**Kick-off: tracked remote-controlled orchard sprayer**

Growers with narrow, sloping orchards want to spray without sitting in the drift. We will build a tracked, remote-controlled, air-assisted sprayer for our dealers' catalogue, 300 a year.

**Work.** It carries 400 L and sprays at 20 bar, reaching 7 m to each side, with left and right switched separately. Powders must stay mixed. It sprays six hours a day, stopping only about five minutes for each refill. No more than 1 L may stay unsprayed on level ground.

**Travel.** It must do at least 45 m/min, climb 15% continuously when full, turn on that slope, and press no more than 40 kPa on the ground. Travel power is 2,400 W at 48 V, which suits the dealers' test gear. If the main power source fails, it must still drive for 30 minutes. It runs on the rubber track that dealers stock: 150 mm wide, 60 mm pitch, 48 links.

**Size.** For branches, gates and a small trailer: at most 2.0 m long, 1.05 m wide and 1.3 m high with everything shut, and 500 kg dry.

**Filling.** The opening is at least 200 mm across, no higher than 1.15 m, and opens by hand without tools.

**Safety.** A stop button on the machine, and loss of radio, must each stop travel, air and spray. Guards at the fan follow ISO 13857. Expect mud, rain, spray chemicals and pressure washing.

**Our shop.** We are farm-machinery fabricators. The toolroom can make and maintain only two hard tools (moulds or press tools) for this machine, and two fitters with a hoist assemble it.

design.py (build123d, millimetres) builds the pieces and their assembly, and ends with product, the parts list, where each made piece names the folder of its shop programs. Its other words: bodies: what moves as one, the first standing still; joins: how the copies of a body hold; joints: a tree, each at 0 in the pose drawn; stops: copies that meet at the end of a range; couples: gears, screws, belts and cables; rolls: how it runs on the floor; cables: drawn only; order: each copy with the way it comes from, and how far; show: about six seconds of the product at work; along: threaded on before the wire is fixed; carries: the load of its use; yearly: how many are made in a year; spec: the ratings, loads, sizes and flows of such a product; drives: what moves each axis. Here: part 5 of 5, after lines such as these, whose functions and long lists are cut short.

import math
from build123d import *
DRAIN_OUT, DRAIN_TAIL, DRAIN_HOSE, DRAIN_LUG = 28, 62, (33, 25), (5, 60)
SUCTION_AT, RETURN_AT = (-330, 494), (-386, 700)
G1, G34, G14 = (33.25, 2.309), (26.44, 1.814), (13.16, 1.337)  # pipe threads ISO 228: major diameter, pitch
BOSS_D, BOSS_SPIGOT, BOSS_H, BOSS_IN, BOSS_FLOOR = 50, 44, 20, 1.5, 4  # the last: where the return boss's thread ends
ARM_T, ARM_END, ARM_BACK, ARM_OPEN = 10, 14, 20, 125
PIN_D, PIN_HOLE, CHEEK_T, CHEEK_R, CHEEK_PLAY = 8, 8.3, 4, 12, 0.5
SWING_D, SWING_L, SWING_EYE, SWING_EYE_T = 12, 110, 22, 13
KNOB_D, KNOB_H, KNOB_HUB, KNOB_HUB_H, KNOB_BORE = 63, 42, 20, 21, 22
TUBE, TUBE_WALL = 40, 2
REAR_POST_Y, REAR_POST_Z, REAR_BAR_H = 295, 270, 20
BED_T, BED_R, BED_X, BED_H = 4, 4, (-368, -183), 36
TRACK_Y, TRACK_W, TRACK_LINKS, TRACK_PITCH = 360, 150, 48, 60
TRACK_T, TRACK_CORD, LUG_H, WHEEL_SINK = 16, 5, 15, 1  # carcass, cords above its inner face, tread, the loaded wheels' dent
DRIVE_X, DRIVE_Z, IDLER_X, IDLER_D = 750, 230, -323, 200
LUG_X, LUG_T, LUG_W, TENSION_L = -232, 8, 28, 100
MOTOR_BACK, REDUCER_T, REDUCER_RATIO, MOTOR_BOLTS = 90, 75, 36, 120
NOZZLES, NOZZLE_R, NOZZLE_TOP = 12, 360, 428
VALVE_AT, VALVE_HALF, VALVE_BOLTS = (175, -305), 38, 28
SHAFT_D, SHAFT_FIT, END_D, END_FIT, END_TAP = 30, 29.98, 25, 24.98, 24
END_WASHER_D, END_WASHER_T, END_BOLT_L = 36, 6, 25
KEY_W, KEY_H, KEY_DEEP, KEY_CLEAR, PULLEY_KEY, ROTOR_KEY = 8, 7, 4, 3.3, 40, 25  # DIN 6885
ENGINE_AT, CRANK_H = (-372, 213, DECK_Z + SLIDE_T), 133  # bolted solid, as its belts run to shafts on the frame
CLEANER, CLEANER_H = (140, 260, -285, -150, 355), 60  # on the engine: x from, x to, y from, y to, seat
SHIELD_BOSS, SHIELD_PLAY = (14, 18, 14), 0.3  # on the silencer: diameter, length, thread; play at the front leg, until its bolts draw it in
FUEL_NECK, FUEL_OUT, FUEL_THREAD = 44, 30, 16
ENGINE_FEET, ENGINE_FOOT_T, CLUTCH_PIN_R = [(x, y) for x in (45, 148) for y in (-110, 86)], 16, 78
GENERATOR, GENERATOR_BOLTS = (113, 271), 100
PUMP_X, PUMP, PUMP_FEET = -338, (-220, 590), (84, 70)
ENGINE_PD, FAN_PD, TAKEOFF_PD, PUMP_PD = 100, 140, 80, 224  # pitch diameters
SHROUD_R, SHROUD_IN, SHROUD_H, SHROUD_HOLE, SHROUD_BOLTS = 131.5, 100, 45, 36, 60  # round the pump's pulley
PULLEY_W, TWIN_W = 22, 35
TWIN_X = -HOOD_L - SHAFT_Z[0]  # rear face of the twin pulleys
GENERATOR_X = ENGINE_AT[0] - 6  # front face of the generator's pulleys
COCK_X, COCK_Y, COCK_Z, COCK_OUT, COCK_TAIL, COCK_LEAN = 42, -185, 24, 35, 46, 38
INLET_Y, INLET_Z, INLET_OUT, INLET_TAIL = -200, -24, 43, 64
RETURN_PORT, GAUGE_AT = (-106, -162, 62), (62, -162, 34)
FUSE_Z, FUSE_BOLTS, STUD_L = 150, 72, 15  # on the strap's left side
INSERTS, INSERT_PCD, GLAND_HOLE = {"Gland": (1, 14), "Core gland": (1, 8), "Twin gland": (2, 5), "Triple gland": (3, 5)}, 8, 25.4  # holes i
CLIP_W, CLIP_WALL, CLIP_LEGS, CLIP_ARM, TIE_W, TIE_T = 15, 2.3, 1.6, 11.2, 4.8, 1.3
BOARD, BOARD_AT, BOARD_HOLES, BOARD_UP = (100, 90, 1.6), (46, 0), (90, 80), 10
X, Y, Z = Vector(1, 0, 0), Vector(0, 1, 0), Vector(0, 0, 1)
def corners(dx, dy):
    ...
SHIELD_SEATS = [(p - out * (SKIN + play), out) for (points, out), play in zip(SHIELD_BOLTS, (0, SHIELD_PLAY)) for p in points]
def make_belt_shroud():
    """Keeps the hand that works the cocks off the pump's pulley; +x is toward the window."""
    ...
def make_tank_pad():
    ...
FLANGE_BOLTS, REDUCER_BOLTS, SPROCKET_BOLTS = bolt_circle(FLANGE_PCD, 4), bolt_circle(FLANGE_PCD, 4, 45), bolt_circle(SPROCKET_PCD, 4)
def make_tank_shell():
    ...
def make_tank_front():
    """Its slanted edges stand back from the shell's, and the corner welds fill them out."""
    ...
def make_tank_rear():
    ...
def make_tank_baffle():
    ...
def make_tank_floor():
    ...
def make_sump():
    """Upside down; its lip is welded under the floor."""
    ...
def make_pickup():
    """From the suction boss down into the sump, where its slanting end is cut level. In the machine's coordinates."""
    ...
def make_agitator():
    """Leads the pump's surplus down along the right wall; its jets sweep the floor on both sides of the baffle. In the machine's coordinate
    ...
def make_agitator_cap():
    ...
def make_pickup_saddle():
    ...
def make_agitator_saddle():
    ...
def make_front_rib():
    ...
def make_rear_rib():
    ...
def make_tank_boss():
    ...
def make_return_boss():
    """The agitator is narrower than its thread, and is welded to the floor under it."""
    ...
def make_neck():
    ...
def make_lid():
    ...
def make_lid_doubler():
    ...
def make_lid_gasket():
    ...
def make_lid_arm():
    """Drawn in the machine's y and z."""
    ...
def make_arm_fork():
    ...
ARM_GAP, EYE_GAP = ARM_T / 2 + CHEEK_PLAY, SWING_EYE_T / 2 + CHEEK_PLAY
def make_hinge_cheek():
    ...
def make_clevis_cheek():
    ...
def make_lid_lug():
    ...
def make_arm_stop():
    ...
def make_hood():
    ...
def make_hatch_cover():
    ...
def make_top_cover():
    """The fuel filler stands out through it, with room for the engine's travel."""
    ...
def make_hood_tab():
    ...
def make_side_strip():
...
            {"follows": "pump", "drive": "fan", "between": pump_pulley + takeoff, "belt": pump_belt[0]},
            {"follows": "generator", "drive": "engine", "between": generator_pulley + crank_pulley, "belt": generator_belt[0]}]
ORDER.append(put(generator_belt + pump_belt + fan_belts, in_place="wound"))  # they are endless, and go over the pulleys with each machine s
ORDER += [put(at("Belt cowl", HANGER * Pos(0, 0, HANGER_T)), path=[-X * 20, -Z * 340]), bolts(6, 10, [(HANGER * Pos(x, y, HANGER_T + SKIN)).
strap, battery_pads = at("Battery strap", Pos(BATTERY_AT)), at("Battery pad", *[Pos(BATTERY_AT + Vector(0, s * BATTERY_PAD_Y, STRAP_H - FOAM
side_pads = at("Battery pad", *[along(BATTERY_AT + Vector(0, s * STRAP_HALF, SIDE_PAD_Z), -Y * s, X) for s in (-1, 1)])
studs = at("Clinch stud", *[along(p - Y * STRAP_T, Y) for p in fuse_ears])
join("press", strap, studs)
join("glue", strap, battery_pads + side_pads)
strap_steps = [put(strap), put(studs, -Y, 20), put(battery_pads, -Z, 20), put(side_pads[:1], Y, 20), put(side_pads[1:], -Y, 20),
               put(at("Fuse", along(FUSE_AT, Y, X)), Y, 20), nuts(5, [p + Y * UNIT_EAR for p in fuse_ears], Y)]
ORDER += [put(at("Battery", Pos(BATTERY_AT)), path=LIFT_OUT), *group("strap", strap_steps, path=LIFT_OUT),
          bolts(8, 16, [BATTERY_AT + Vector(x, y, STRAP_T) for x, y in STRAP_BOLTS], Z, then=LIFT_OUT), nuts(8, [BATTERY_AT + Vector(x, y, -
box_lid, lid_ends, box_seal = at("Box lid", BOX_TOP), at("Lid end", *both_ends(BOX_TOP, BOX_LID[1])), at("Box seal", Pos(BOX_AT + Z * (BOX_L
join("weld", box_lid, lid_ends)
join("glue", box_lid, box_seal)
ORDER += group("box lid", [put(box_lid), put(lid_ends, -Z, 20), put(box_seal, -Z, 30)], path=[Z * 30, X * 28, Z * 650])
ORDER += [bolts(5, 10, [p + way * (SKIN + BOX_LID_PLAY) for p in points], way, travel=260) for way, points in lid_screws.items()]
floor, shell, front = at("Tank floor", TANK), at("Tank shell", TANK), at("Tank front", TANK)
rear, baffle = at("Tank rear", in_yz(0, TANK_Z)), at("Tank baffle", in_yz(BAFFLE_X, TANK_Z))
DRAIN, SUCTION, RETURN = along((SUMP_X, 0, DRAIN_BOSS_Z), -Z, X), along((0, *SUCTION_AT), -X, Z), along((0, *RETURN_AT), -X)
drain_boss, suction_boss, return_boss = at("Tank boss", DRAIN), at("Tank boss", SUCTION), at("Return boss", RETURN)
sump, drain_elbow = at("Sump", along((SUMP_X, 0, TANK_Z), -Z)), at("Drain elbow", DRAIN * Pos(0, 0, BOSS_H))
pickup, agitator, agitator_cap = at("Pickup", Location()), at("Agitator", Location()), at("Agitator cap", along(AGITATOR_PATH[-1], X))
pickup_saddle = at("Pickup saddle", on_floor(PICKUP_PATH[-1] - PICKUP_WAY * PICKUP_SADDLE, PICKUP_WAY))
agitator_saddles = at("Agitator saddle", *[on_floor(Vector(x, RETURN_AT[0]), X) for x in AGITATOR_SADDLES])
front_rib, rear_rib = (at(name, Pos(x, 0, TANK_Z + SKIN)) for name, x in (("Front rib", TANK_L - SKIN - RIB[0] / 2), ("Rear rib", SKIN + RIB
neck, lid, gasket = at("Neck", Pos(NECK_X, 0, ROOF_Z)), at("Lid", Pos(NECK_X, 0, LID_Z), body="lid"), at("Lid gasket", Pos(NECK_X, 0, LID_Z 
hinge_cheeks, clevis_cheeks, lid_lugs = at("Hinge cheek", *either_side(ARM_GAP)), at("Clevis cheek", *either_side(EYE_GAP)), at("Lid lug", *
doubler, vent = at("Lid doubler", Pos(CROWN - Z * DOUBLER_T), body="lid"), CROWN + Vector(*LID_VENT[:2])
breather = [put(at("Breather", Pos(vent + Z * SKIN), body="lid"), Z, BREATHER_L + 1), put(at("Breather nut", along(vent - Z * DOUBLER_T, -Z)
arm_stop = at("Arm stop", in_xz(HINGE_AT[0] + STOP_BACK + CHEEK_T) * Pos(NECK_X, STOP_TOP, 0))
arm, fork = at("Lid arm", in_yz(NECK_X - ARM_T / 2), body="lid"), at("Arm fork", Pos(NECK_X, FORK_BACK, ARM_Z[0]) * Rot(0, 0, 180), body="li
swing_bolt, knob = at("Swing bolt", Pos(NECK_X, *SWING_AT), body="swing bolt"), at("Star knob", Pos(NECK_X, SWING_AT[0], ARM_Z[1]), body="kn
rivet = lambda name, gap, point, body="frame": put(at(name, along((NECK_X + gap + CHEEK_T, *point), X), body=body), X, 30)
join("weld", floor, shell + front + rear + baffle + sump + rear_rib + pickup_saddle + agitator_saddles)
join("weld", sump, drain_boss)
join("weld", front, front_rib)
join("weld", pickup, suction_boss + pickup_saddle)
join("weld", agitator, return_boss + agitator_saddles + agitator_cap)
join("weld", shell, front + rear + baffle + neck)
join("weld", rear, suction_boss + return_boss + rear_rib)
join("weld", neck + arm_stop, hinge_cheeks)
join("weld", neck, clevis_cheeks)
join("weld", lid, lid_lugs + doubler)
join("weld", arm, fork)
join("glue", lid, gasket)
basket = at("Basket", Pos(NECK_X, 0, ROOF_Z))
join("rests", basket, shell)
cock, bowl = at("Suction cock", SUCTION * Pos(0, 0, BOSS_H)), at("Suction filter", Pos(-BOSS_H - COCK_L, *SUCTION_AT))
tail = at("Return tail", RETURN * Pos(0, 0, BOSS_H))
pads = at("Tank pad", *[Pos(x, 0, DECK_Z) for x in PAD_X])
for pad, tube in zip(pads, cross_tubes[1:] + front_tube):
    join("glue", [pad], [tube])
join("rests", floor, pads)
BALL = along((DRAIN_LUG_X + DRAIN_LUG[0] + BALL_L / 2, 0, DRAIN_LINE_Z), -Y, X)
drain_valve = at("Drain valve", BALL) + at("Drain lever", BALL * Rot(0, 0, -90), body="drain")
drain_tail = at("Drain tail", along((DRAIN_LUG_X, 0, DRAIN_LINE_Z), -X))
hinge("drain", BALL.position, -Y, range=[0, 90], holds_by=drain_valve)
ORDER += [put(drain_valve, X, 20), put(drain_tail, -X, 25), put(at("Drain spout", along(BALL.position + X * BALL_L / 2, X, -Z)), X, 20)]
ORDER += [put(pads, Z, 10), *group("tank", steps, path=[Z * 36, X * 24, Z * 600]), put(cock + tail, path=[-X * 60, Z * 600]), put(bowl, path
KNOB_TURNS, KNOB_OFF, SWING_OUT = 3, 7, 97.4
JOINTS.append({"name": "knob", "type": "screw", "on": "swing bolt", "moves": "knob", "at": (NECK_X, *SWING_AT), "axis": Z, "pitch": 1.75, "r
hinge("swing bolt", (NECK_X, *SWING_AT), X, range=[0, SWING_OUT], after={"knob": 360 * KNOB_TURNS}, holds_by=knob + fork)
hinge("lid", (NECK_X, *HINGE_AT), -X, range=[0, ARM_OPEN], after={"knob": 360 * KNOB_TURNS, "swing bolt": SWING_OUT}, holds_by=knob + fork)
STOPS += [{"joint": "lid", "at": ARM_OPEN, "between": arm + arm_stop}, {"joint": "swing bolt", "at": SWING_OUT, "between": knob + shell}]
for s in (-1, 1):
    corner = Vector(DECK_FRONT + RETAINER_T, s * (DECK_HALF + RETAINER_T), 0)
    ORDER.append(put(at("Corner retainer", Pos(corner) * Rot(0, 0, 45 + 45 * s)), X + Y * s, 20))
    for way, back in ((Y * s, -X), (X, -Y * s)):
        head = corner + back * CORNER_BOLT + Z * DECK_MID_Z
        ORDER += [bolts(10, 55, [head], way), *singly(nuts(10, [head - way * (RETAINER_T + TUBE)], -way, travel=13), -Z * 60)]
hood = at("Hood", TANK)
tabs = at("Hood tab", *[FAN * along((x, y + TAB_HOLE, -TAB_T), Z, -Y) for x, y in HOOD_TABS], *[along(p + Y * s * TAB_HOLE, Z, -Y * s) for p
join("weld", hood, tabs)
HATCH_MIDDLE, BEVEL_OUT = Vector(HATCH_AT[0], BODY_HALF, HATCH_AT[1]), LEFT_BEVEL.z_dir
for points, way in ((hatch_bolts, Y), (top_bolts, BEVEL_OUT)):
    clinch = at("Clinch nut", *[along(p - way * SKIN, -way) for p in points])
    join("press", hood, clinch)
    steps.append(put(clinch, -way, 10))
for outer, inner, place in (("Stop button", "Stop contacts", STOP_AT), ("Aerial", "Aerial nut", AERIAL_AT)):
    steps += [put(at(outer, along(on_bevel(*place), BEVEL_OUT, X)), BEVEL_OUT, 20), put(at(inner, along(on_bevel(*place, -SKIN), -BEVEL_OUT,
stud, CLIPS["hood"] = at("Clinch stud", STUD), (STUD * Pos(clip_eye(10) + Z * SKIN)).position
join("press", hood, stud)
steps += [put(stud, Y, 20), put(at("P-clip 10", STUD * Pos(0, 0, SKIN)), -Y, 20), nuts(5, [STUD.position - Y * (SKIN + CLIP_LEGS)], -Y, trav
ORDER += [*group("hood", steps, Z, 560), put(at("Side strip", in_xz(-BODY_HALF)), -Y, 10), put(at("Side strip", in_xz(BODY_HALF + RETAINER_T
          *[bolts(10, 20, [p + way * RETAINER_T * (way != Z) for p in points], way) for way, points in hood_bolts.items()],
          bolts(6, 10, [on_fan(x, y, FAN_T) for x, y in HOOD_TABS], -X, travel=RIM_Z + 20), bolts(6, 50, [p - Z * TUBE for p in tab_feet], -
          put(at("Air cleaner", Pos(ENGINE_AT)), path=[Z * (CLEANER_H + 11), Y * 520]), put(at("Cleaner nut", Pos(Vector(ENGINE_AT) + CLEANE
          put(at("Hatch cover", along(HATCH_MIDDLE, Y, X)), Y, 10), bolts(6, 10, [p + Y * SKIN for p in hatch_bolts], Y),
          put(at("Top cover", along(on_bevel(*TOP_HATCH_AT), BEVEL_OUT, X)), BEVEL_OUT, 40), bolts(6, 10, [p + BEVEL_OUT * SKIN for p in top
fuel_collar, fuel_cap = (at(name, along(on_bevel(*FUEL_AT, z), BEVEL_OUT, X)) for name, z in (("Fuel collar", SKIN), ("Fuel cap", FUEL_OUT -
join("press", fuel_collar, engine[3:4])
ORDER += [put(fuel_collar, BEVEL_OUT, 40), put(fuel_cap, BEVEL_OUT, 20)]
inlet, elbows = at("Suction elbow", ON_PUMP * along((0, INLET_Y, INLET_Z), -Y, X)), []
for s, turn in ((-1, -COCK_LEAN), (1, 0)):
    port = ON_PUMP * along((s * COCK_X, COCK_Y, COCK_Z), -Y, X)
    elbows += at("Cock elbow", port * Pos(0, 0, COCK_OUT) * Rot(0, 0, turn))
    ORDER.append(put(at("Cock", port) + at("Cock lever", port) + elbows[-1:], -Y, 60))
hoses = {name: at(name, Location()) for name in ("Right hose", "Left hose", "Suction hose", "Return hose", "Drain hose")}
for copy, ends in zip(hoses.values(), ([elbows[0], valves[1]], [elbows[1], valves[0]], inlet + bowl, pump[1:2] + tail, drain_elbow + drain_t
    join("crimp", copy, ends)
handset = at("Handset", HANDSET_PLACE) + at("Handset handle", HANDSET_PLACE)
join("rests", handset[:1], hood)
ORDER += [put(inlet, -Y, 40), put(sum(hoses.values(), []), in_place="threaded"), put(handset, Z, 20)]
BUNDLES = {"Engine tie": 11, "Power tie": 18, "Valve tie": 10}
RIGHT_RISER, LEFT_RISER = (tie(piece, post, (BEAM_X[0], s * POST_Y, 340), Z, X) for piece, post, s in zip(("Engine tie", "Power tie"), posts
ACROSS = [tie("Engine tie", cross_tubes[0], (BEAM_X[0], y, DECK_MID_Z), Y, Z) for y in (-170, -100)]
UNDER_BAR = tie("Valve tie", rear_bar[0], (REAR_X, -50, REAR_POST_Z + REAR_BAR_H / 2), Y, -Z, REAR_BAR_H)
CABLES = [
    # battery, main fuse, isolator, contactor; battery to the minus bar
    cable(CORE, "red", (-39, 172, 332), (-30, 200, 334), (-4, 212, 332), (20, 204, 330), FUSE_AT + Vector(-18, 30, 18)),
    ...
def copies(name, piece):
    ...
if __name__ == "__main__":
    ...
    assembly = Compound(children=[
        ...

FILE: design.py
        *copies("Pump crank", make_pump_crank()),  # Pump crank
        *copies("Air chamber", make_air_chamber()),  # Air chamber
        *copies("Regulator knob", make_regulator_knob()),  # Regulator knob
        *copies("Gauge", make_gauge()),  # Gauge
        *copies("Gauge dial", make_gauge_dial()),  # Gauge dial
        *copies("Pump pulley", make_pulley(PUMP_PD, PULLEY_W, 1)),  # Pump pulley
        *copies("Belt shroud", make_belt_shroud()),  # Belt shroud
        *copies("Fan belt", belt_shape("Fan belt")),  # Fan belt
        *copies("Pump belt", belt_shape("Pump belt")),  # Pump belt
        *copies("Generator belt", belt_shape("Generator belt")),  # Generator belt
        *copies("Tank floor", make_tank_floor()),  # Tank floor
        *copies("Tank shell", make_tank_shell()),  # Tank shell
        *copies("Tank front", make_tank_front()),  # Tank front
        *copies("Tank rear", make_tank_rear()),  # Tank rear
        *copies("Tank baffle", make_tank_baffle()),  # Tank baffle
        *copies("Tank boss", make_tank_boss()),  # Tank boss
        *copies("Return boss", make_return_boss()),  # Return boss
        *copies("Pickup", make_pickup()),  # Pickup
        *copies("Pickup saddle", make_pickup_saddle()),  # Pickup saddle
        *copies("Agitator", make_agitator()),  # Agitator
        *copies("Agitator cap", make_agitator_cap()),  # Agitator cap
        *copies("Agitator saddle", make_agitator_saddle()),  # Agitator saddle
        *copies("Sump", make_sump()),  # Sump
        *copies("Front rib", make_front_rib()),  # Front rib
        *copies("Rear rib", make_rear_rib()),  # Rear rib
        *copies("Neck", make_neck()),  # Neck
        *copies("Lid", make_lid()),  # Lid
        *copies("Lid gasket", make_lid_gasket()),  # Lid gasket
        *copies("Hinge cheek", make_hinge_cheek()),  # Hinge cheek
        *copies("Clevis cheek", make_clevis_cheek()),  # Clevis cheek
        *copies("Lid lug", make_lid_lug()),  # Lid lug
        *copies("Lid doubler", make_lid_doubler()),  # Lid doubler
        *copies("Breather", make_breather()),  # Breather
        *copies("Breather nut", make_breather_nut()),  # Breather nut
        *copies("Arm stop", make_arm_stop()),  # Arm stop
        *copies("Lid arm", make_lid_arm()),  # Lid arm
        *copies("Arm fork", make_arm_fork()),  # Arm fork
        *copies("Swing bolt", make_swing_bolt()),  # Swing bolt
        *copies("Star knob", make_star_knob()),  # Star knob
        *copies("Basket", make_basket()),  # Basket
        *copies("Drain elbow", make_drain_elbow()),  # Drain elbow
        *copies("Drain hose", make_drain_hose()),  # Drain hose
        *copies("Drain tail", make_drain_tail()),  # Drain tail
        *copies("Drain valve", make_drain_valve()),  # Drain valve
        *copies("Drain lever", make_drain_lever()),  # Drain lever
        *copies("Drain spout", make_drain_spout()),  # Drain spout
        *copies("Short rivet", make_rivet(2 * (ARM_GAP + CHEEK_T))),  # Short rivet
        *copies("Long rivet", make_rivet(2 * (EYE_GAP + CHEEK_T))),  # Long rivet
        *copies("Suction cock", make_suction_cock()),  # Suction cock
        *copies("Suction filter", make_suction_filter()),  # Suction filter
        *copies("Return tail", make_return_tail()),  # Return tail
        *copies("Tank pad", make_tank_pad()),  # Tank pad
        *copies("Corner retainer", make_corner_retainer()),  # Corner retainer
        *copies("Hood", make_hood()),  # Hood
        *copies("Hood tab", make_hood_tab()),  # Hood tab
        *copies("Clinch nut", make_clinch_nut()),  # Clinch nut
        *copies("Side strip", make_side_strip()),  # Side strip
        *copies("Hatch cover", make_hatch_cover()),  # Hatch cover
        *copies("Top cover", make_top_cover()),  # Top cover
        *copies("Suction elbow", make_suction_elbow()),  # Suction elbow
        *copies("Cock elbow", make_cock_elbow()),  # Cock elbow
        *copies("Cock", make_cock()),  # Cock
        *copies("Cock lever", make_cock_lever()),  # Cock lever
        *copies("Right hose", make_right_hose()),  # Right hose
        *copies("Left hose", make_left_hose()),  # Left hose
        *copies("Suction hose", make_suction_hose()),  # Suction hose
        *copies("Return hose", make_return_hose()),  # Return hose
        *copies("Handset", make_handset()),  # Handset
        *copies("Handset handle", make_handset_handle()),  # Handset handle
        *copies("Engine tie", make_cable_tie(TUBE, BUNDLES["Engine tie"])),  # Engine tie
        *copies("Power tie", make_cable_tie(TUBE, BUNDLES["Power tie"])),  # Power tie
        *copies("Valve tie", make_cable_tie(REAR_BAR_H, BUNDLES["Valve tie"])),  # Valve tie
        *copies("Box lid", make_box_lid()),  # Box lid
        *copies("Lid end", make_lid_end()),  # Lid end
        *copies("Box seal", make_box_seal()),  # Box seal
        *copies("Bolt M5x10", make_flange_bolt(5, 10)),  # Bolt M5x10
        *copies("Bolt M5x12", make_flange_bolt(5, 12)),  # Bolt M5x12
        *copies("Bolt M5x16", make_flange_bolt(5, 16)),  # Bolt M5x16
        *copies("Bolt M6x10", make_flange_bolt(6, 10)),  # Bolt M6x10
        *copies("Bolt M6x12", make_flange_bolt(6, 12)),  # Bolt M6x12
        *copies("Bolt M6x40", make_flange_bolt(6, 40)),  # Bolt M6x40
        *copies("Bolt M6x50", make_flange_bolt(6, 50)),  # Bolt M6x50
        *copies("Bolt M8x16", make_flange_bolt(8, 16)),  # Bolt M8x16
        *copies("Bolt M8x20", make_flange_bolt(8, 20)),  # Bolt M8x20
        *copies("Bolt M8x25", make_flange_bolt(8, 25)),  # Bolt M8x25
        *copies("Bolt M8x50", make_flange_bolt(8, 50)),  # Bolt M8x50
        *copies("Bolt M10x16", make_flange_bolt(10, 16)),  # Bolt M10x16
        *copies("Bolt M10x20", make_flange_bolt(10, 20)),  # Bolt M10x20
        *copies("Bolt M10x25", make_flange_bolt(10, 25)),  # Bolt M10x25
        *copies("Bolt M10x55", make_flange_bolt(10, 55)),  # Bolt M10x55
        *copies("Bolt M10x80", make_flange_bolt(10, 80)),  # Bolt M10x80
        *copies("Nut M5", make_flange_nut(5)),  # Nut M5
        *copies("Nut M6", make_flange_nut(6)),  # Nut M6
        *copies("Nut M8", make_flange_nut(8)),  # Nut M8
        *copies("Nut M10", make_flange_nut(10)),  # Nut M10
    ])

S235, S355, DC01, STAINLESS, C45 = "mild steel S235", "structural steel S355", "steel DC01", "stainless steel 304", "steel C45"
GREY, GREEN, YELLOW_ZINC = "#3c4650 paint", "#8bc51e paint", "#c9a653 zinc"
MADE = {
    (S355, GREY): ["Deck rail", "Rear tube", "Front tube", "Cross tube", "Beam", "Post", "Rear post", "Rear bar", "Fan post"],
    (S235, GREY): ["Engine bed", "Pump stand", "Generator hanger", "Switch panel", "Hoop", "Outer plate", "Inner plate", "Top plate", "Tube sleeve", "Beam boss", "Tension lug", "Roller ear",
                   "Tray", "Battery chock", "Battery strap", "Corner retainer", "Side strip", "Engine slide", "Slide lug", "Jack lug", "Drain lug"],
    (DC01, GREY): ["Control box", "Box end", "Box lid", "Lid end", "Bay floor", "Belt cowl"],
    (DC01, "black paint"): ["Belt shroud"],
    (S235, YELLOW_ZINC): ["Wheel hub"],
    (S355, YELLOW_ZINC): ["Wheel dish", "Tension block"],
    (C45, YELLOW_ZINC): ["Wheel axle", "Idler axle", "Roller pin"],
    (S235, "zinc steel"): ["Inner spacer", "Spacer collar", "Outer spacer", "End washer", "Clutch spacer"],
    (S235, "black paint"): ["Idler disc"],
    (C45, "#38393c paint"): ["Hub flange", "Sprocket hub"],
    ("wear steel 450 HB", "black paint"): ["Sprocket"],
    (C45, "zinc steel"): ["Fan shaft", "Carrier roller"],
    (S235, GREEN): ["Deflector", "Nozzle ring", "Drum", "Drum rim", "Air shield", "Bearing seat", "Spacer rod", "Skid", "Stay", "Hood tab"],
    (DC01, GREEN): ["Air cone", "Hood", "Hatch cover", "Top cover"],
    ("aluminium 6061-T6", "aluminium"): ["Rotor half"],
    ("aluminium 5052-H32", "aluminium"): ["Base plate"],
    ("PA6-GF30", "black plastic"): ["Blade"],
    (STAINLESS, "stainless steel"): ["Tank floor", "Tank shell", "Tank front", "Tank rear", "Tank baffle", "Front rib", "Rear rib", "Tank boss", "Return boss",
                                     "Sump", "Pickup", "Pickup saddle", "Agitator", "Agitator cap", "Agitator saddle", "Heat shield",
                                     "Lid doubler", "Hinge cheek", "Clevis cheek", "Lid lug", "Arm stop", "Lid arm", "Arm fork"],
    (STAINLESS, "polished stainless steel"): ["Neck", "Lid"],
    ("rubber EPDM", "black rubber"): ["Tank pad"],
    ("foam", "black rubber"): ["Lid gasket", "Box seal", "Battery pad"],
    ("FR4", "green plastic"): ["Mixing board"],
}


def male(thread, length, start=(0, 0, 0), way=-Z):
    return {"male": True, "d": thread[0], "pitch": thread[1], "from": Vector(start), "to": Vector(start) + way * length}


def female(thread, length, start=(0, 0, 0), way=Z):
    return male(thread, length, start, way) | {"male": False}


def bought(name, material, finish, grams, *threads, **words):
    return {"bought": name, "material": material, "finish": finish, "grams": grams, **({"threads": threads} if threads else {}), **words}


def fastener(name):
    d, *length = map(int, name.split(" M")[1].split("x"))
    pitch, flats, height = FLANGED[d][:3]
    if not length:
        return bought(f"serrated flange nut M{d}, class 8, zinc plated, DIN 6923", "steel, class 8", YELLOW_ZINC, round(0.0058 * d * flats**2, 1), female((d, pitch), d))
    return bought(f"serrated hex flange bolt M{d} x {length[0]}, class 8.8, zinc plated, DIN 6921", "steel, class 8.8", YELLOW_ZINC, round(0.0075 * height * flats**2 + 0.0058 * d * d * length[0], 1), male((d, pitch), length[0]))


def shaft_thread(tip):
    return female(T10, END_TAP, (0, 0, tip), -Z)


T3, T5, T6, T8, T10, T12, T22, T25 = (3, 0.5), (5, 0.8), (6, 1), (8, 1.25), (10, 1.5), (12, 1.75), (22, 1.5), (25, 1.5)
T12_FINE, FUEL_SCREW = (12, 1), (FUEL_NECK, 3)
MOTOR = "brushless motor 48 V 1200 W 3000 rpm with Hall sensors and spring brake"
REDUCER = "parallel-shaft reducer 36:1, oil filled, 320 N m, keyed shaft 30"
ENGINE = "petrol engine 420 cc, 8.1 kW at 3600 rpm, shaft 25 mm, with throttle actuator and ignition relay"
STARTER = "starter-generator 48 V 5 kW with its inverter, cranking torque 32 N m"
CLUTCH_UNIT = "electromagnetic clutch 12 V 40 W, 40 N m, with pulley 2 SPA 100"
PUMP_UNIT = "three-plunger pump 35 L/min, 25 bar, with bypass regulator"
GAUGE, COCK, NOZZLE = "glycerine pressure gauge 63, 0 to 40 bar, G1/4 below", "spray cock G1/4 with swivel elbow", "orchard spray nozzle G1/4, hollow cone 0.8 mm"
BALL_VALVE, UCF_UNIT = "full-bore lever valve for spray liquid, G1 both ends", "flanged bearing unit UCF206, shaft 30, bolts 83 apart"
STOP, ISOLATOR, RADIO = "emergency stop button 22 mm, twist release, 2 NC, IP65", "battery isolator 48 V 100 A, 22 mm", "radio handset 2.4 GHz, 8 channels"
AERIAL = "swivel aerial 2.4 GHz, 3 dBi, through-panel M12, IP67"
SPRAY, BREATHER = "spray hose 7 x 12, 40 bar", "tank breather M8 with splash valve, sealing ring and nut, 30 L/min"

BOUGHT = {
    **{name: fastener(name) for name in AT if name.startswith(("Bolt M", "Nut M"))},
    "End bolt": bought(f"serrated hex flange bolt M10 x {END_BOLT_L}, class 8.8, DIN 6921, with locking adhesive DIN 267-27", "steel, class 8.8", YELLOW_ZINC, 30, male(T10, END_BOLT_L)),
    **{name: bought(f"hexagon weld nut M{thread[0]}, DIN 929", "mild steel", paint, grams, female(thread, WELD_NUTS[thread[0]][1]))
       for name, thread, paint, grams in (("Weld nut", T10, GREY, 9), ("Fan nut", T10, GREEN, 9), ("Plate nut", T8, GREY, 5))},
    "Tension screw": {"bought": f"ISO4017 M12x{TENSION_L}", "finish": YELLOW_ZINC},
    "Tension nut": {"bought": "ISO4032 M12", "finish": YELLOW_ZINC},
    "Short rivet": {"bought": "RIVET 8x19", "material": STAINLESS, "finish": "stainless steel"},
    "Long rivet": {"bought": "RIVET 8x22", "material": STAINLESS, "finish": "stainless steel"},
    **{f"Key 8x7x{n}": bought(f"parallel key DIN6885 A 8 x 7 x {n}, steel C45", C45, "bright steel", grams) for n, grams in ((PULLEY_KEY, 16.83), (ROTOR_KEY, 10.24))},
    "Axle washer": {"bought": "ISO7089 M16", "finish": YELLOW_ZINC},
    "Axle nut": {"bought": "ISO7040 M16", "finish": YELLOW_ZINC},
    "Reducer screw": {"bought": "ISO4762 M8x16"},
    "Clinch nut": {"bought": "CLINCH M6"},
    "Clinch stud": {"bought": f"STUD M5x{STUD_L}"},
    "Blind nut": bought("blind self-clinching nut M5", "steel", "zinc steel", 4, female(T5, BLIND_THREAD + 0.9, (0, 0, -0.9))),
    **{name: bought(f"rubber-lined pipe clip DIN 3016 D, {name.split()[1]} x {CLIP_W}, hole 6.4", "zinc steel", "zinc steel", 10) for name in AT if name.startswith("P-clip")},
    **{name: bought("cable tie 4.8 x 250, black nylon, 220 N", "PA6", "black plastic", 1.7, flexible=True) for name in BUNDLES},
    "Board post": bought("male-female hexagon standoff M3 x 10 + 5, brass", "brass", "brass", 2, male(T3, 5), female(T3, 6, (0, 0, BOARD_UP), -Z)),
    "Board screw": {"bought": "ISO7045 M3x6"},
    "Wheel bearing inner ring": bought("ball bearing 6204-2RS, 20 x 47 x 14", "bearing steel 100Cr6", "bright steel", 32),
    "Wheel bearing outer ring": bought("ball bearing 6204-2RS, 20 x 47 x 14", "bearing steel 100Cr6", "blackened steel", 74),
    "Hub seal": bought("rotary shaft seal 30 x 47 x 7, type AS, NBR", "rubber NBR", "black rubber", 15.8),
    "Hub bearing inner ring": bought("ball bearing 6206-2RS, 30 x 62 x 16", "bearing steel 100Cr6", "bright steel", 60),
    "Hub bearing outer ring": bought("ball bearing 6206-2RS, 30 x 62 x 16", "bearing steel 100Cr6", "blackened steel", 140),
    "Bearing housing": bought(UCF_UNIT, "cast iron", "green paint", 790),
    "Bearing insert": bought(UCF_UNIT, "bearing steel 100Cr6 with rubber seals", "bright steel", 170),
    "Bearing collar": bought(UCF_UNIT, "bearing steel 100Cr6", "bright steel", 140),
    "Track": bought(f"rubber track {TRACK_W} x {TRACK_PITCH} x {TRACK_LINKS}, steel links and cords", "rubber", "#2b2b2e rubber", 18000, flexible=True),
    "Reducer": bought(REDUCER, "cast aluminium", "black paint", 4300, *[female(T8, 16, (x, y, 0), -Z) for x, y in REDUCER_BOLTS], *[female(T8, 16, (x, y, -REDUCER_T)) for x, y in MOTOR_HOLES]),
    "Reducer output": bought(REDUCER, "hardened steel", "bright steel", 3600),
    "Reducer input": bought(REDUCER, "hardened steel", "bright steel", 900),
    "Motor": bought(MOTOR, "cast aluminium", "black paint", 4800),
    "Motor rotor": bought(MOTOR, "steel", "bright steel", 2200),
    "Motor brake": bought(MOTOR, "steel", "blackened steel", 1100),
    "Engine": bought(ENGINE, "cast aluminium", "aluminium", 22750, female(T8, 16, (0, 0, CRANK_H + CLUTCH_PIN_R), X)),
    "Engine covers": bought(ENGINE, "pressed steel", "black paint", 2900, male(T6, 12, CLEANER_STUD + Z * (CLEANER_H + 10))),
    "Air cleaner": bought("air cleaner for a 420 cc engine, paper element with cover", "PP", "black plastic", 520),
    "Cleaner nut": {"bought": "DIN466 M6"},
    "Silencer": bought(ENGINE, "steel", "black paint", 2400, *[female(T6, SHIELD_BOSS[2], seat, -out) for seat, out in SHIELD_SEATS]),
    "Fuel tank": bought(ENGINE, "steel", "black paint", 1700, male(FUEL_SCREW, FUEL_THREAD, FUEL_FILLER.offset(FUEL_OUT).origin, -BEVEL_OUT)),
    "Fuel cap": bought("vented fuel cap, thread 44 x 3", "PA6", "black plastic", 45, female(FUEL_SCREW, FUEL_THREAD)),
    "Fuel collar": bought("filler neck collar 44 x 116, petrol-proof", "rubber NBR", "black rubber", 45),
    "Crankshaft": bought(ENGINE, "forged steel", "bright steel", 650, shaft_thread(CRANK_SHOULDER + PULLEY_W + CLUTCH_L - 1)),
    "Generator": bought(STARTER, "cast aluminium", "aluminium", 9100, *[female(T8, 16, (x, y, 0), -Z) for x, y in corners(GENERATOR_BOLTS, GENERATOR_BOLTS)]),
    "Generator shaft": bought(STARTER, "steel", "bright steel", 390, shaft_thread(BED_X[0] - GENERATOR_X + PULLEY_W - 1)),
    "Clutch pulley": bought(CLUTCH_UNIT, "steel", "blackened steel", 2200),
    "Clutch coil": bought(CLUTCH_UNIT, "steel", "zinc steel", 1200),
    "Fan pulley": bought("V-pulley 2 SPA 140, bore 25 with keyway", "cast iron", "blackened steel", 1700),
    "Take-off pulley": bought("V-pulley 1 SPA 80, bore 25 with keyway", "cast iron", "blackened steel", 650),
    "Generator pulley": bought("V-pulley 1 SPA 100, bore 25 with keyway", "cast iron", "blackened steel", 850),
    "Pump pulley": bought("V-pulley 1 SPA 224, solid web, bore 25 with keyway", "cast aluminium", "black paint", 1200),
    "Fan belt": bought("cogged V-belt XPA 825", "rubber", "black rubber", 86, flexible=True),
    "Pump belt": bought("cogged V-belt XPA 950", "rubber", "black rubber", 103, flexible=True),
    "Generator belt": bought("cogged V-belt XPA 950", "rubber", "black rubber", 103, flexible=True),
    "Pump": bought(PUMP_UNIT, "cast aluminium", "black paint", 4600, *[female(T8, 16, (x, y, PUMP_SOLE)) for x, y in corners(*PUMP_FEET)],
                   *[female(T6, 14, (-PUMP_CASE, 0, s * SHROUD_BOLTS / 2), X) for s in (-1, 1)]),
    "Pump crank": bought(PUMP_UNIT, "forged steel", "bright steel", 390, shaft_thread(PUMP_X - PUMP_CASE - TWIN_X - TWIN_W - 1)),
    "Pump head": bought(PUMP_UNIT, "brass", "brass", 3600, female(G34, 14, (0, INLET_Y, INLET_Z), Y), female(G14, 11, GAUGE_AT, -Z),
                        female(G34, 11, Vector(CHAMBER_AT) + Z * 8, -Z), female(T10, 8, Vector(REGULATOR_AT) + Z * 42, -Z), *[female(G14, 11, (s * COCK_X, COCK_Y, COCK_Z), Y) for s in (-1, 1)]),
    "Air chamber": bought("air chamber 0.3 L, 40 bar, G3/4", STAINLESS, "stainless steel", 400, male(G34, 10)),
    "Regulator knob": bought("regulator knob with spring and M10 spindle", "PA6", "black plastic", 70, male(T10, 7)),
    "Gauge": bought(GAUGE, STAINLESS, "stainless steel", 190, male(G14, 10)),
    "Gauge dial": bought(GAUGE, "aluminium", "white paint", 10),
    "Cock": bought(COCK, "brass", "brass", 70, male(G14, 10)),
    "Cock lever": bought(COCK, "PA6", "#d8281e plastic", 4),
    "Cock elbow": bought(COCK, "brass", "brass", 50),
    "Suction elbow": bought("swivel elbow G3/4 with union nut, hose 19", STAINLESS, "stainless steel", 260, male(G34, 12)),
    "Suction cock": bought("ball valve G1, male to female, lever", "brass", "brass", 480, male(G1, 16), female(G1, 18, (0, 0, COCK_L), -Z)),
    "Suction filter": bought("suction filter G1 with swivel inlet, 50 mesh, hose 19", "PP", "black plastic", 300, male(G1, 16, way=X)),
    "Return tail": bought("hose fitting G3/4 with ferrule, hose 14", "brass", "brass", 110, male(G34, 14)),
    "Guard": bought("welded wire fan guard 600, flat, gaps 11, six lugs", "mild steel", GREEN, 2080),
    "Outlet screen": bought("welded wire fan guard 560, flat, gaps 8, open centre", "mild steel", GREEN, 1220),
    "Breather": bought(BREATHER, STAINLESS, "stainless steel", 8, male(T8, BREATHER_L)),
    "Breather nut": bought(BREATHER, STAINLESS, "stainless steel", 5, female(T8, 6.8)),
    "Drain elbow": bought("swivel elbow G1 with ferrule, hose 25", STAINLESS, "stainless steel", 380, male(G1, DRAIN_THREAD)),
    "Drain tail": bought("bulkhead hose fitting G1 with ferrule, hose 25", "brass", "brass", 230, male(G1, DRAIN_THREAD + DRAIN_LUG[0])),
    "Drain valve": bought(BALL_VALVE, "brass", "brass", 420, *[female(G1, BALL_DEEP, X * s * BALL_L / 2, -X * s) for s in (-1, 1)]),
    "Drain lever": bought(BALL_VALVE, STAINLESS, "red plastic", 120),
    "Drain spout": bought("hose elbow G1, tail 25", "PP", "black plastic", 45, male(G1, DRAIN_THREAD)),
    "Drain hose": bought("chemical hose 25 x 33", "rubber EPDM", "black rubber", 130, flexible=True),
    "Nozzle tee": bought("nozzle tee G1/4 with ferrules, hose 7", "brass", "brass", 75, male(G14, 13)),
    "Nozzle": bought(NOZZLE, "brass", "#8f6f45 brass", 150, female(G14, 13)),
    "Nozzle cap": bought(NOZZLE, STAINLESS, "stainless steel", 25),
    "Tee plug": bought("blanking plug 12 for a hose ferrule", "brass", "brass", 18),
    "Spray valve": bought("solenoid valve 2/2, 12 V 10 W, 40 bar, hose 7", "brass", "brass", 380, *[female(T5, 10, (s * VALVE_BOLTS / 2, 0, 0)) for s in (-1, 1)]),
    **{name: bought(SPRAY, "rubber", "black rubber", grams, flexible=True) for name, grams in (("Link hose", 12), ("Feed hose", 11), ("Right hose", 90), ("Left hose", 110))},
    "Suction hose": bought("spiral suction hose 19 x 25", "rubber EPDM", "#e0342c rubber", 70, flexible=True),
    "Return hose": bought("spiral return hose 14 x 20, 10 bar", "rubber EPDM", "#7d3424 rubber", 150, flexible=True),
    "Swing bolt": bought("swing bolt M12 x 110, eye 8, stainless", STAINLESS, "stainless steel", 115, male(T12, 50, (0, 0, SWING_L))),
    "Star knob": bought("star knob 63 with M12 threaded bush", "PA6-GF30", "black plastic", 80, female(T12, KNOB_BORE)),
    "Basket": bought("filler strainer basket 224 x 150 with bail", "PP", "white plastic", 300),
    "Battery": bought("LiFePO4 battery 48 V 65 Ah with protection board and thermistor", "steel", "black paint", 27000),
    "Controller": bought("brushless motor controller 48 V 80 A with brake output", "aluminium", "aluminium", 900),
    "Contactor": bought("contactor 48 V 200 A, coil 12 V 6 W", "PBT", "black plastic", 400),
    "Fuse": bought("sealed twin fuse holder with fuses 100 A and 60 A, 80 V", "PBT", "black plastic", 160),
    "Minus bar": bought("covered bus bar 150 A, six studs", "PBT", "black plastic", 110),
    "Converter": bought("DC-DC converter 48 V to 12 V 10 A, with 5 A input fuse", "aluminium", "aluminium", 250),
    "Resistor": bought("precharge resistor 56 ohm 50 W, aluminium housed", "aluminium", "aluminium", 35),
    "Receiver": bought("radio receiver 2.4 GHz 5 V, potted, serial output, with failsafe and aerial socket", "ABS", "black plastic", 25),
    "Aerial": bought(AERIAL, "ABS", "black plastic", 25, male(T12_FINE, 12)),
    "Aerial nut": bought(AERIAL, "brass", "brass", 5, female(T12_FINE, 5)),
    **{name: bought(f"cable gland M25 x 1.5, IP68, with insert {count} x {d} mm", "PA6", "black plastic", 18, male(T25, 11)) for name, (count, d) in INSERTS.items()},
    "Gland nut": bought("lock nut M25 x 1.5 for a cable gland", "PA6", "black plastic", 3, female(T25, 6)),
    "Stop button": bought(STOP, "PA6", "red plastic", 30, male(T22, 16)),
    "Stop contacts": bought(STOP, "PA6", "black plastic", 40, female(T22, 15)),
    "Isolator knob": bought(ISOLATOR, "PA6", "red plastic", 30, male(T22, 16)),
    "Isolator contacts": bought(ISOLATOR, "PA6", "black plastic", 130, female(T22, 15)),
    "Handset": bought(RADIO, "ABS", "#c9cbca plastic", 520),
    "Handset handle": bought(RADIO, "steel", "chrome", 25),
}
FLOWS = [{"of": "water", "bar": 0.05, "in": (-BOSS_IN, *SUCTION_AT), "out": PUMP_AT + Vector(0, INLET_Y, INLET_Z), "bore": 16},
         {"of": "water", "bar": 0.06, "in": DRAIN.position, "out": BALL.position + Vector(BALL_L / 2 + DRAIN_OUT, 0, 5 - DRAIN_TAIL), "open": {"drain": 90}, "shut": {"drain": 0}, "bore": 18},
         *[{"of": "water", "bar": 20, "in": PUMP_AT + Vector(s * COCK_X, COCK_Y, COCK_Z), "out": place_of(cap).position, "bore": 4} for s, cap in zip((-1, 1), caps[NOZZLES // 2 - 1:])]]
TRAVEL = 900
SPROCKET_TURN = math.degrees(TRAVEL / (IDLER_D / 2 + TRACK_CORD))

product = {
    "name": "Tracked remote-controlled orchard sprayer",
    "yearly": 300,
    "pieces": {name: {"folder": name.lower().replace(" ", "_"), "material": material, "finish": finish} for (material, finish), names in MADE.items() for name in names} | BOUGHT,
    "bodies": BODIES,
    "joins": JOINS,
    "joints": JOINTS,
    "stops": STOPS,
    "couples": COUPLES,
    "drives": [*[{"joint": f"{side} track", "by": parts["motor"][:2], "rated": 118, "peak": 300, "speed": 500, "brake": True} for side, parts in gear.items()],
               {"joint": "engine", "by": [engine[0], engine[-1]], "rated": 21.5, "peak": 26, "speed": 21600}],
    "rolls": {"along": X, "wheels": []},
    # 48 V, 65 Ah battery, with two fuses on its strap. 100 A feeds isolator and contactor; minus returns through the minus bar. All these cores are 16 mm2.
    # 60 A guards the starter-generator, which stays on the battery: behind the isolator nothing is live, and the ignition relay drops.
    # Its inverter cranks with 250 A in the phases and 35 A from the battery, and charges with 30 A. The engine gives 2.8 kW to the fan, 1.7 to the pump, 1.9 to it and 0.3 to the belts: 6.7 of 8.1.
    # Each controller is set to 45 A from the battery and 80 A in the phases; one cable to its motor has three 6 mm2 phases, the Hall sensors and the brake, which closes without current.
    # The resistor charges their capacitors from the converter's fuse. The board measures both its ends: it closes the contactor within 5 V, and finds one that has welded.
    # 12 V, 10 A from the converter: the board switches the contactor's coil 0.5 A, the clutch 3.3 A, two spray valves 0.8 A each, the ignition relay and the start input, and feeds the throttle actuator 1 A.
    # 5 V, 0.3 A from the board's regulator: controller chip, receiver and the signals for throttle and both controllers.
    # The stop button lies in the 12 V feed of all six outputs, the actuator and both controllers' enable inputs: it stops tracks, fan, spray, engine and starter without the chip.
    # A 10 A watchdog relay on the board lies in the same feed, and drops 0.2 s after the chip's last pulse.
    "cables": CABLES,
    "order": ORDER,
    "carries": [{"on": floor, "newtons": 4000}],
    "show": [{"move": {"engine": 720}, "seconds": 1, "steady": True},
             {"move": {"roll": TRAVEL, "right track": SPROCKET_TURN, "left track": SPROCKET_TURN, "engine": 2880}, "seconds": 3, "steady": True},
             {"move": {"knob": 360 * KNOB_TURNS}, "seconds": 0.6}, {"move": {"swing bolt": SWING_OUT}, "seconds": 0.6}, {"move": {"lid": ARM_OPEN}, "seconds": 1}],
    "spec": {"size": [1760, 920, 1150], "grams": 400000, "volts": 48, "watts": 2400, "flows": FLOWS,
             "loads": [{"in": shell[0], "bar": 0.05}, {"in": box_lid[0], "bar": 0.02}]},  # the tank is vented; the control box holds only air, and its seal keeps spray out
}
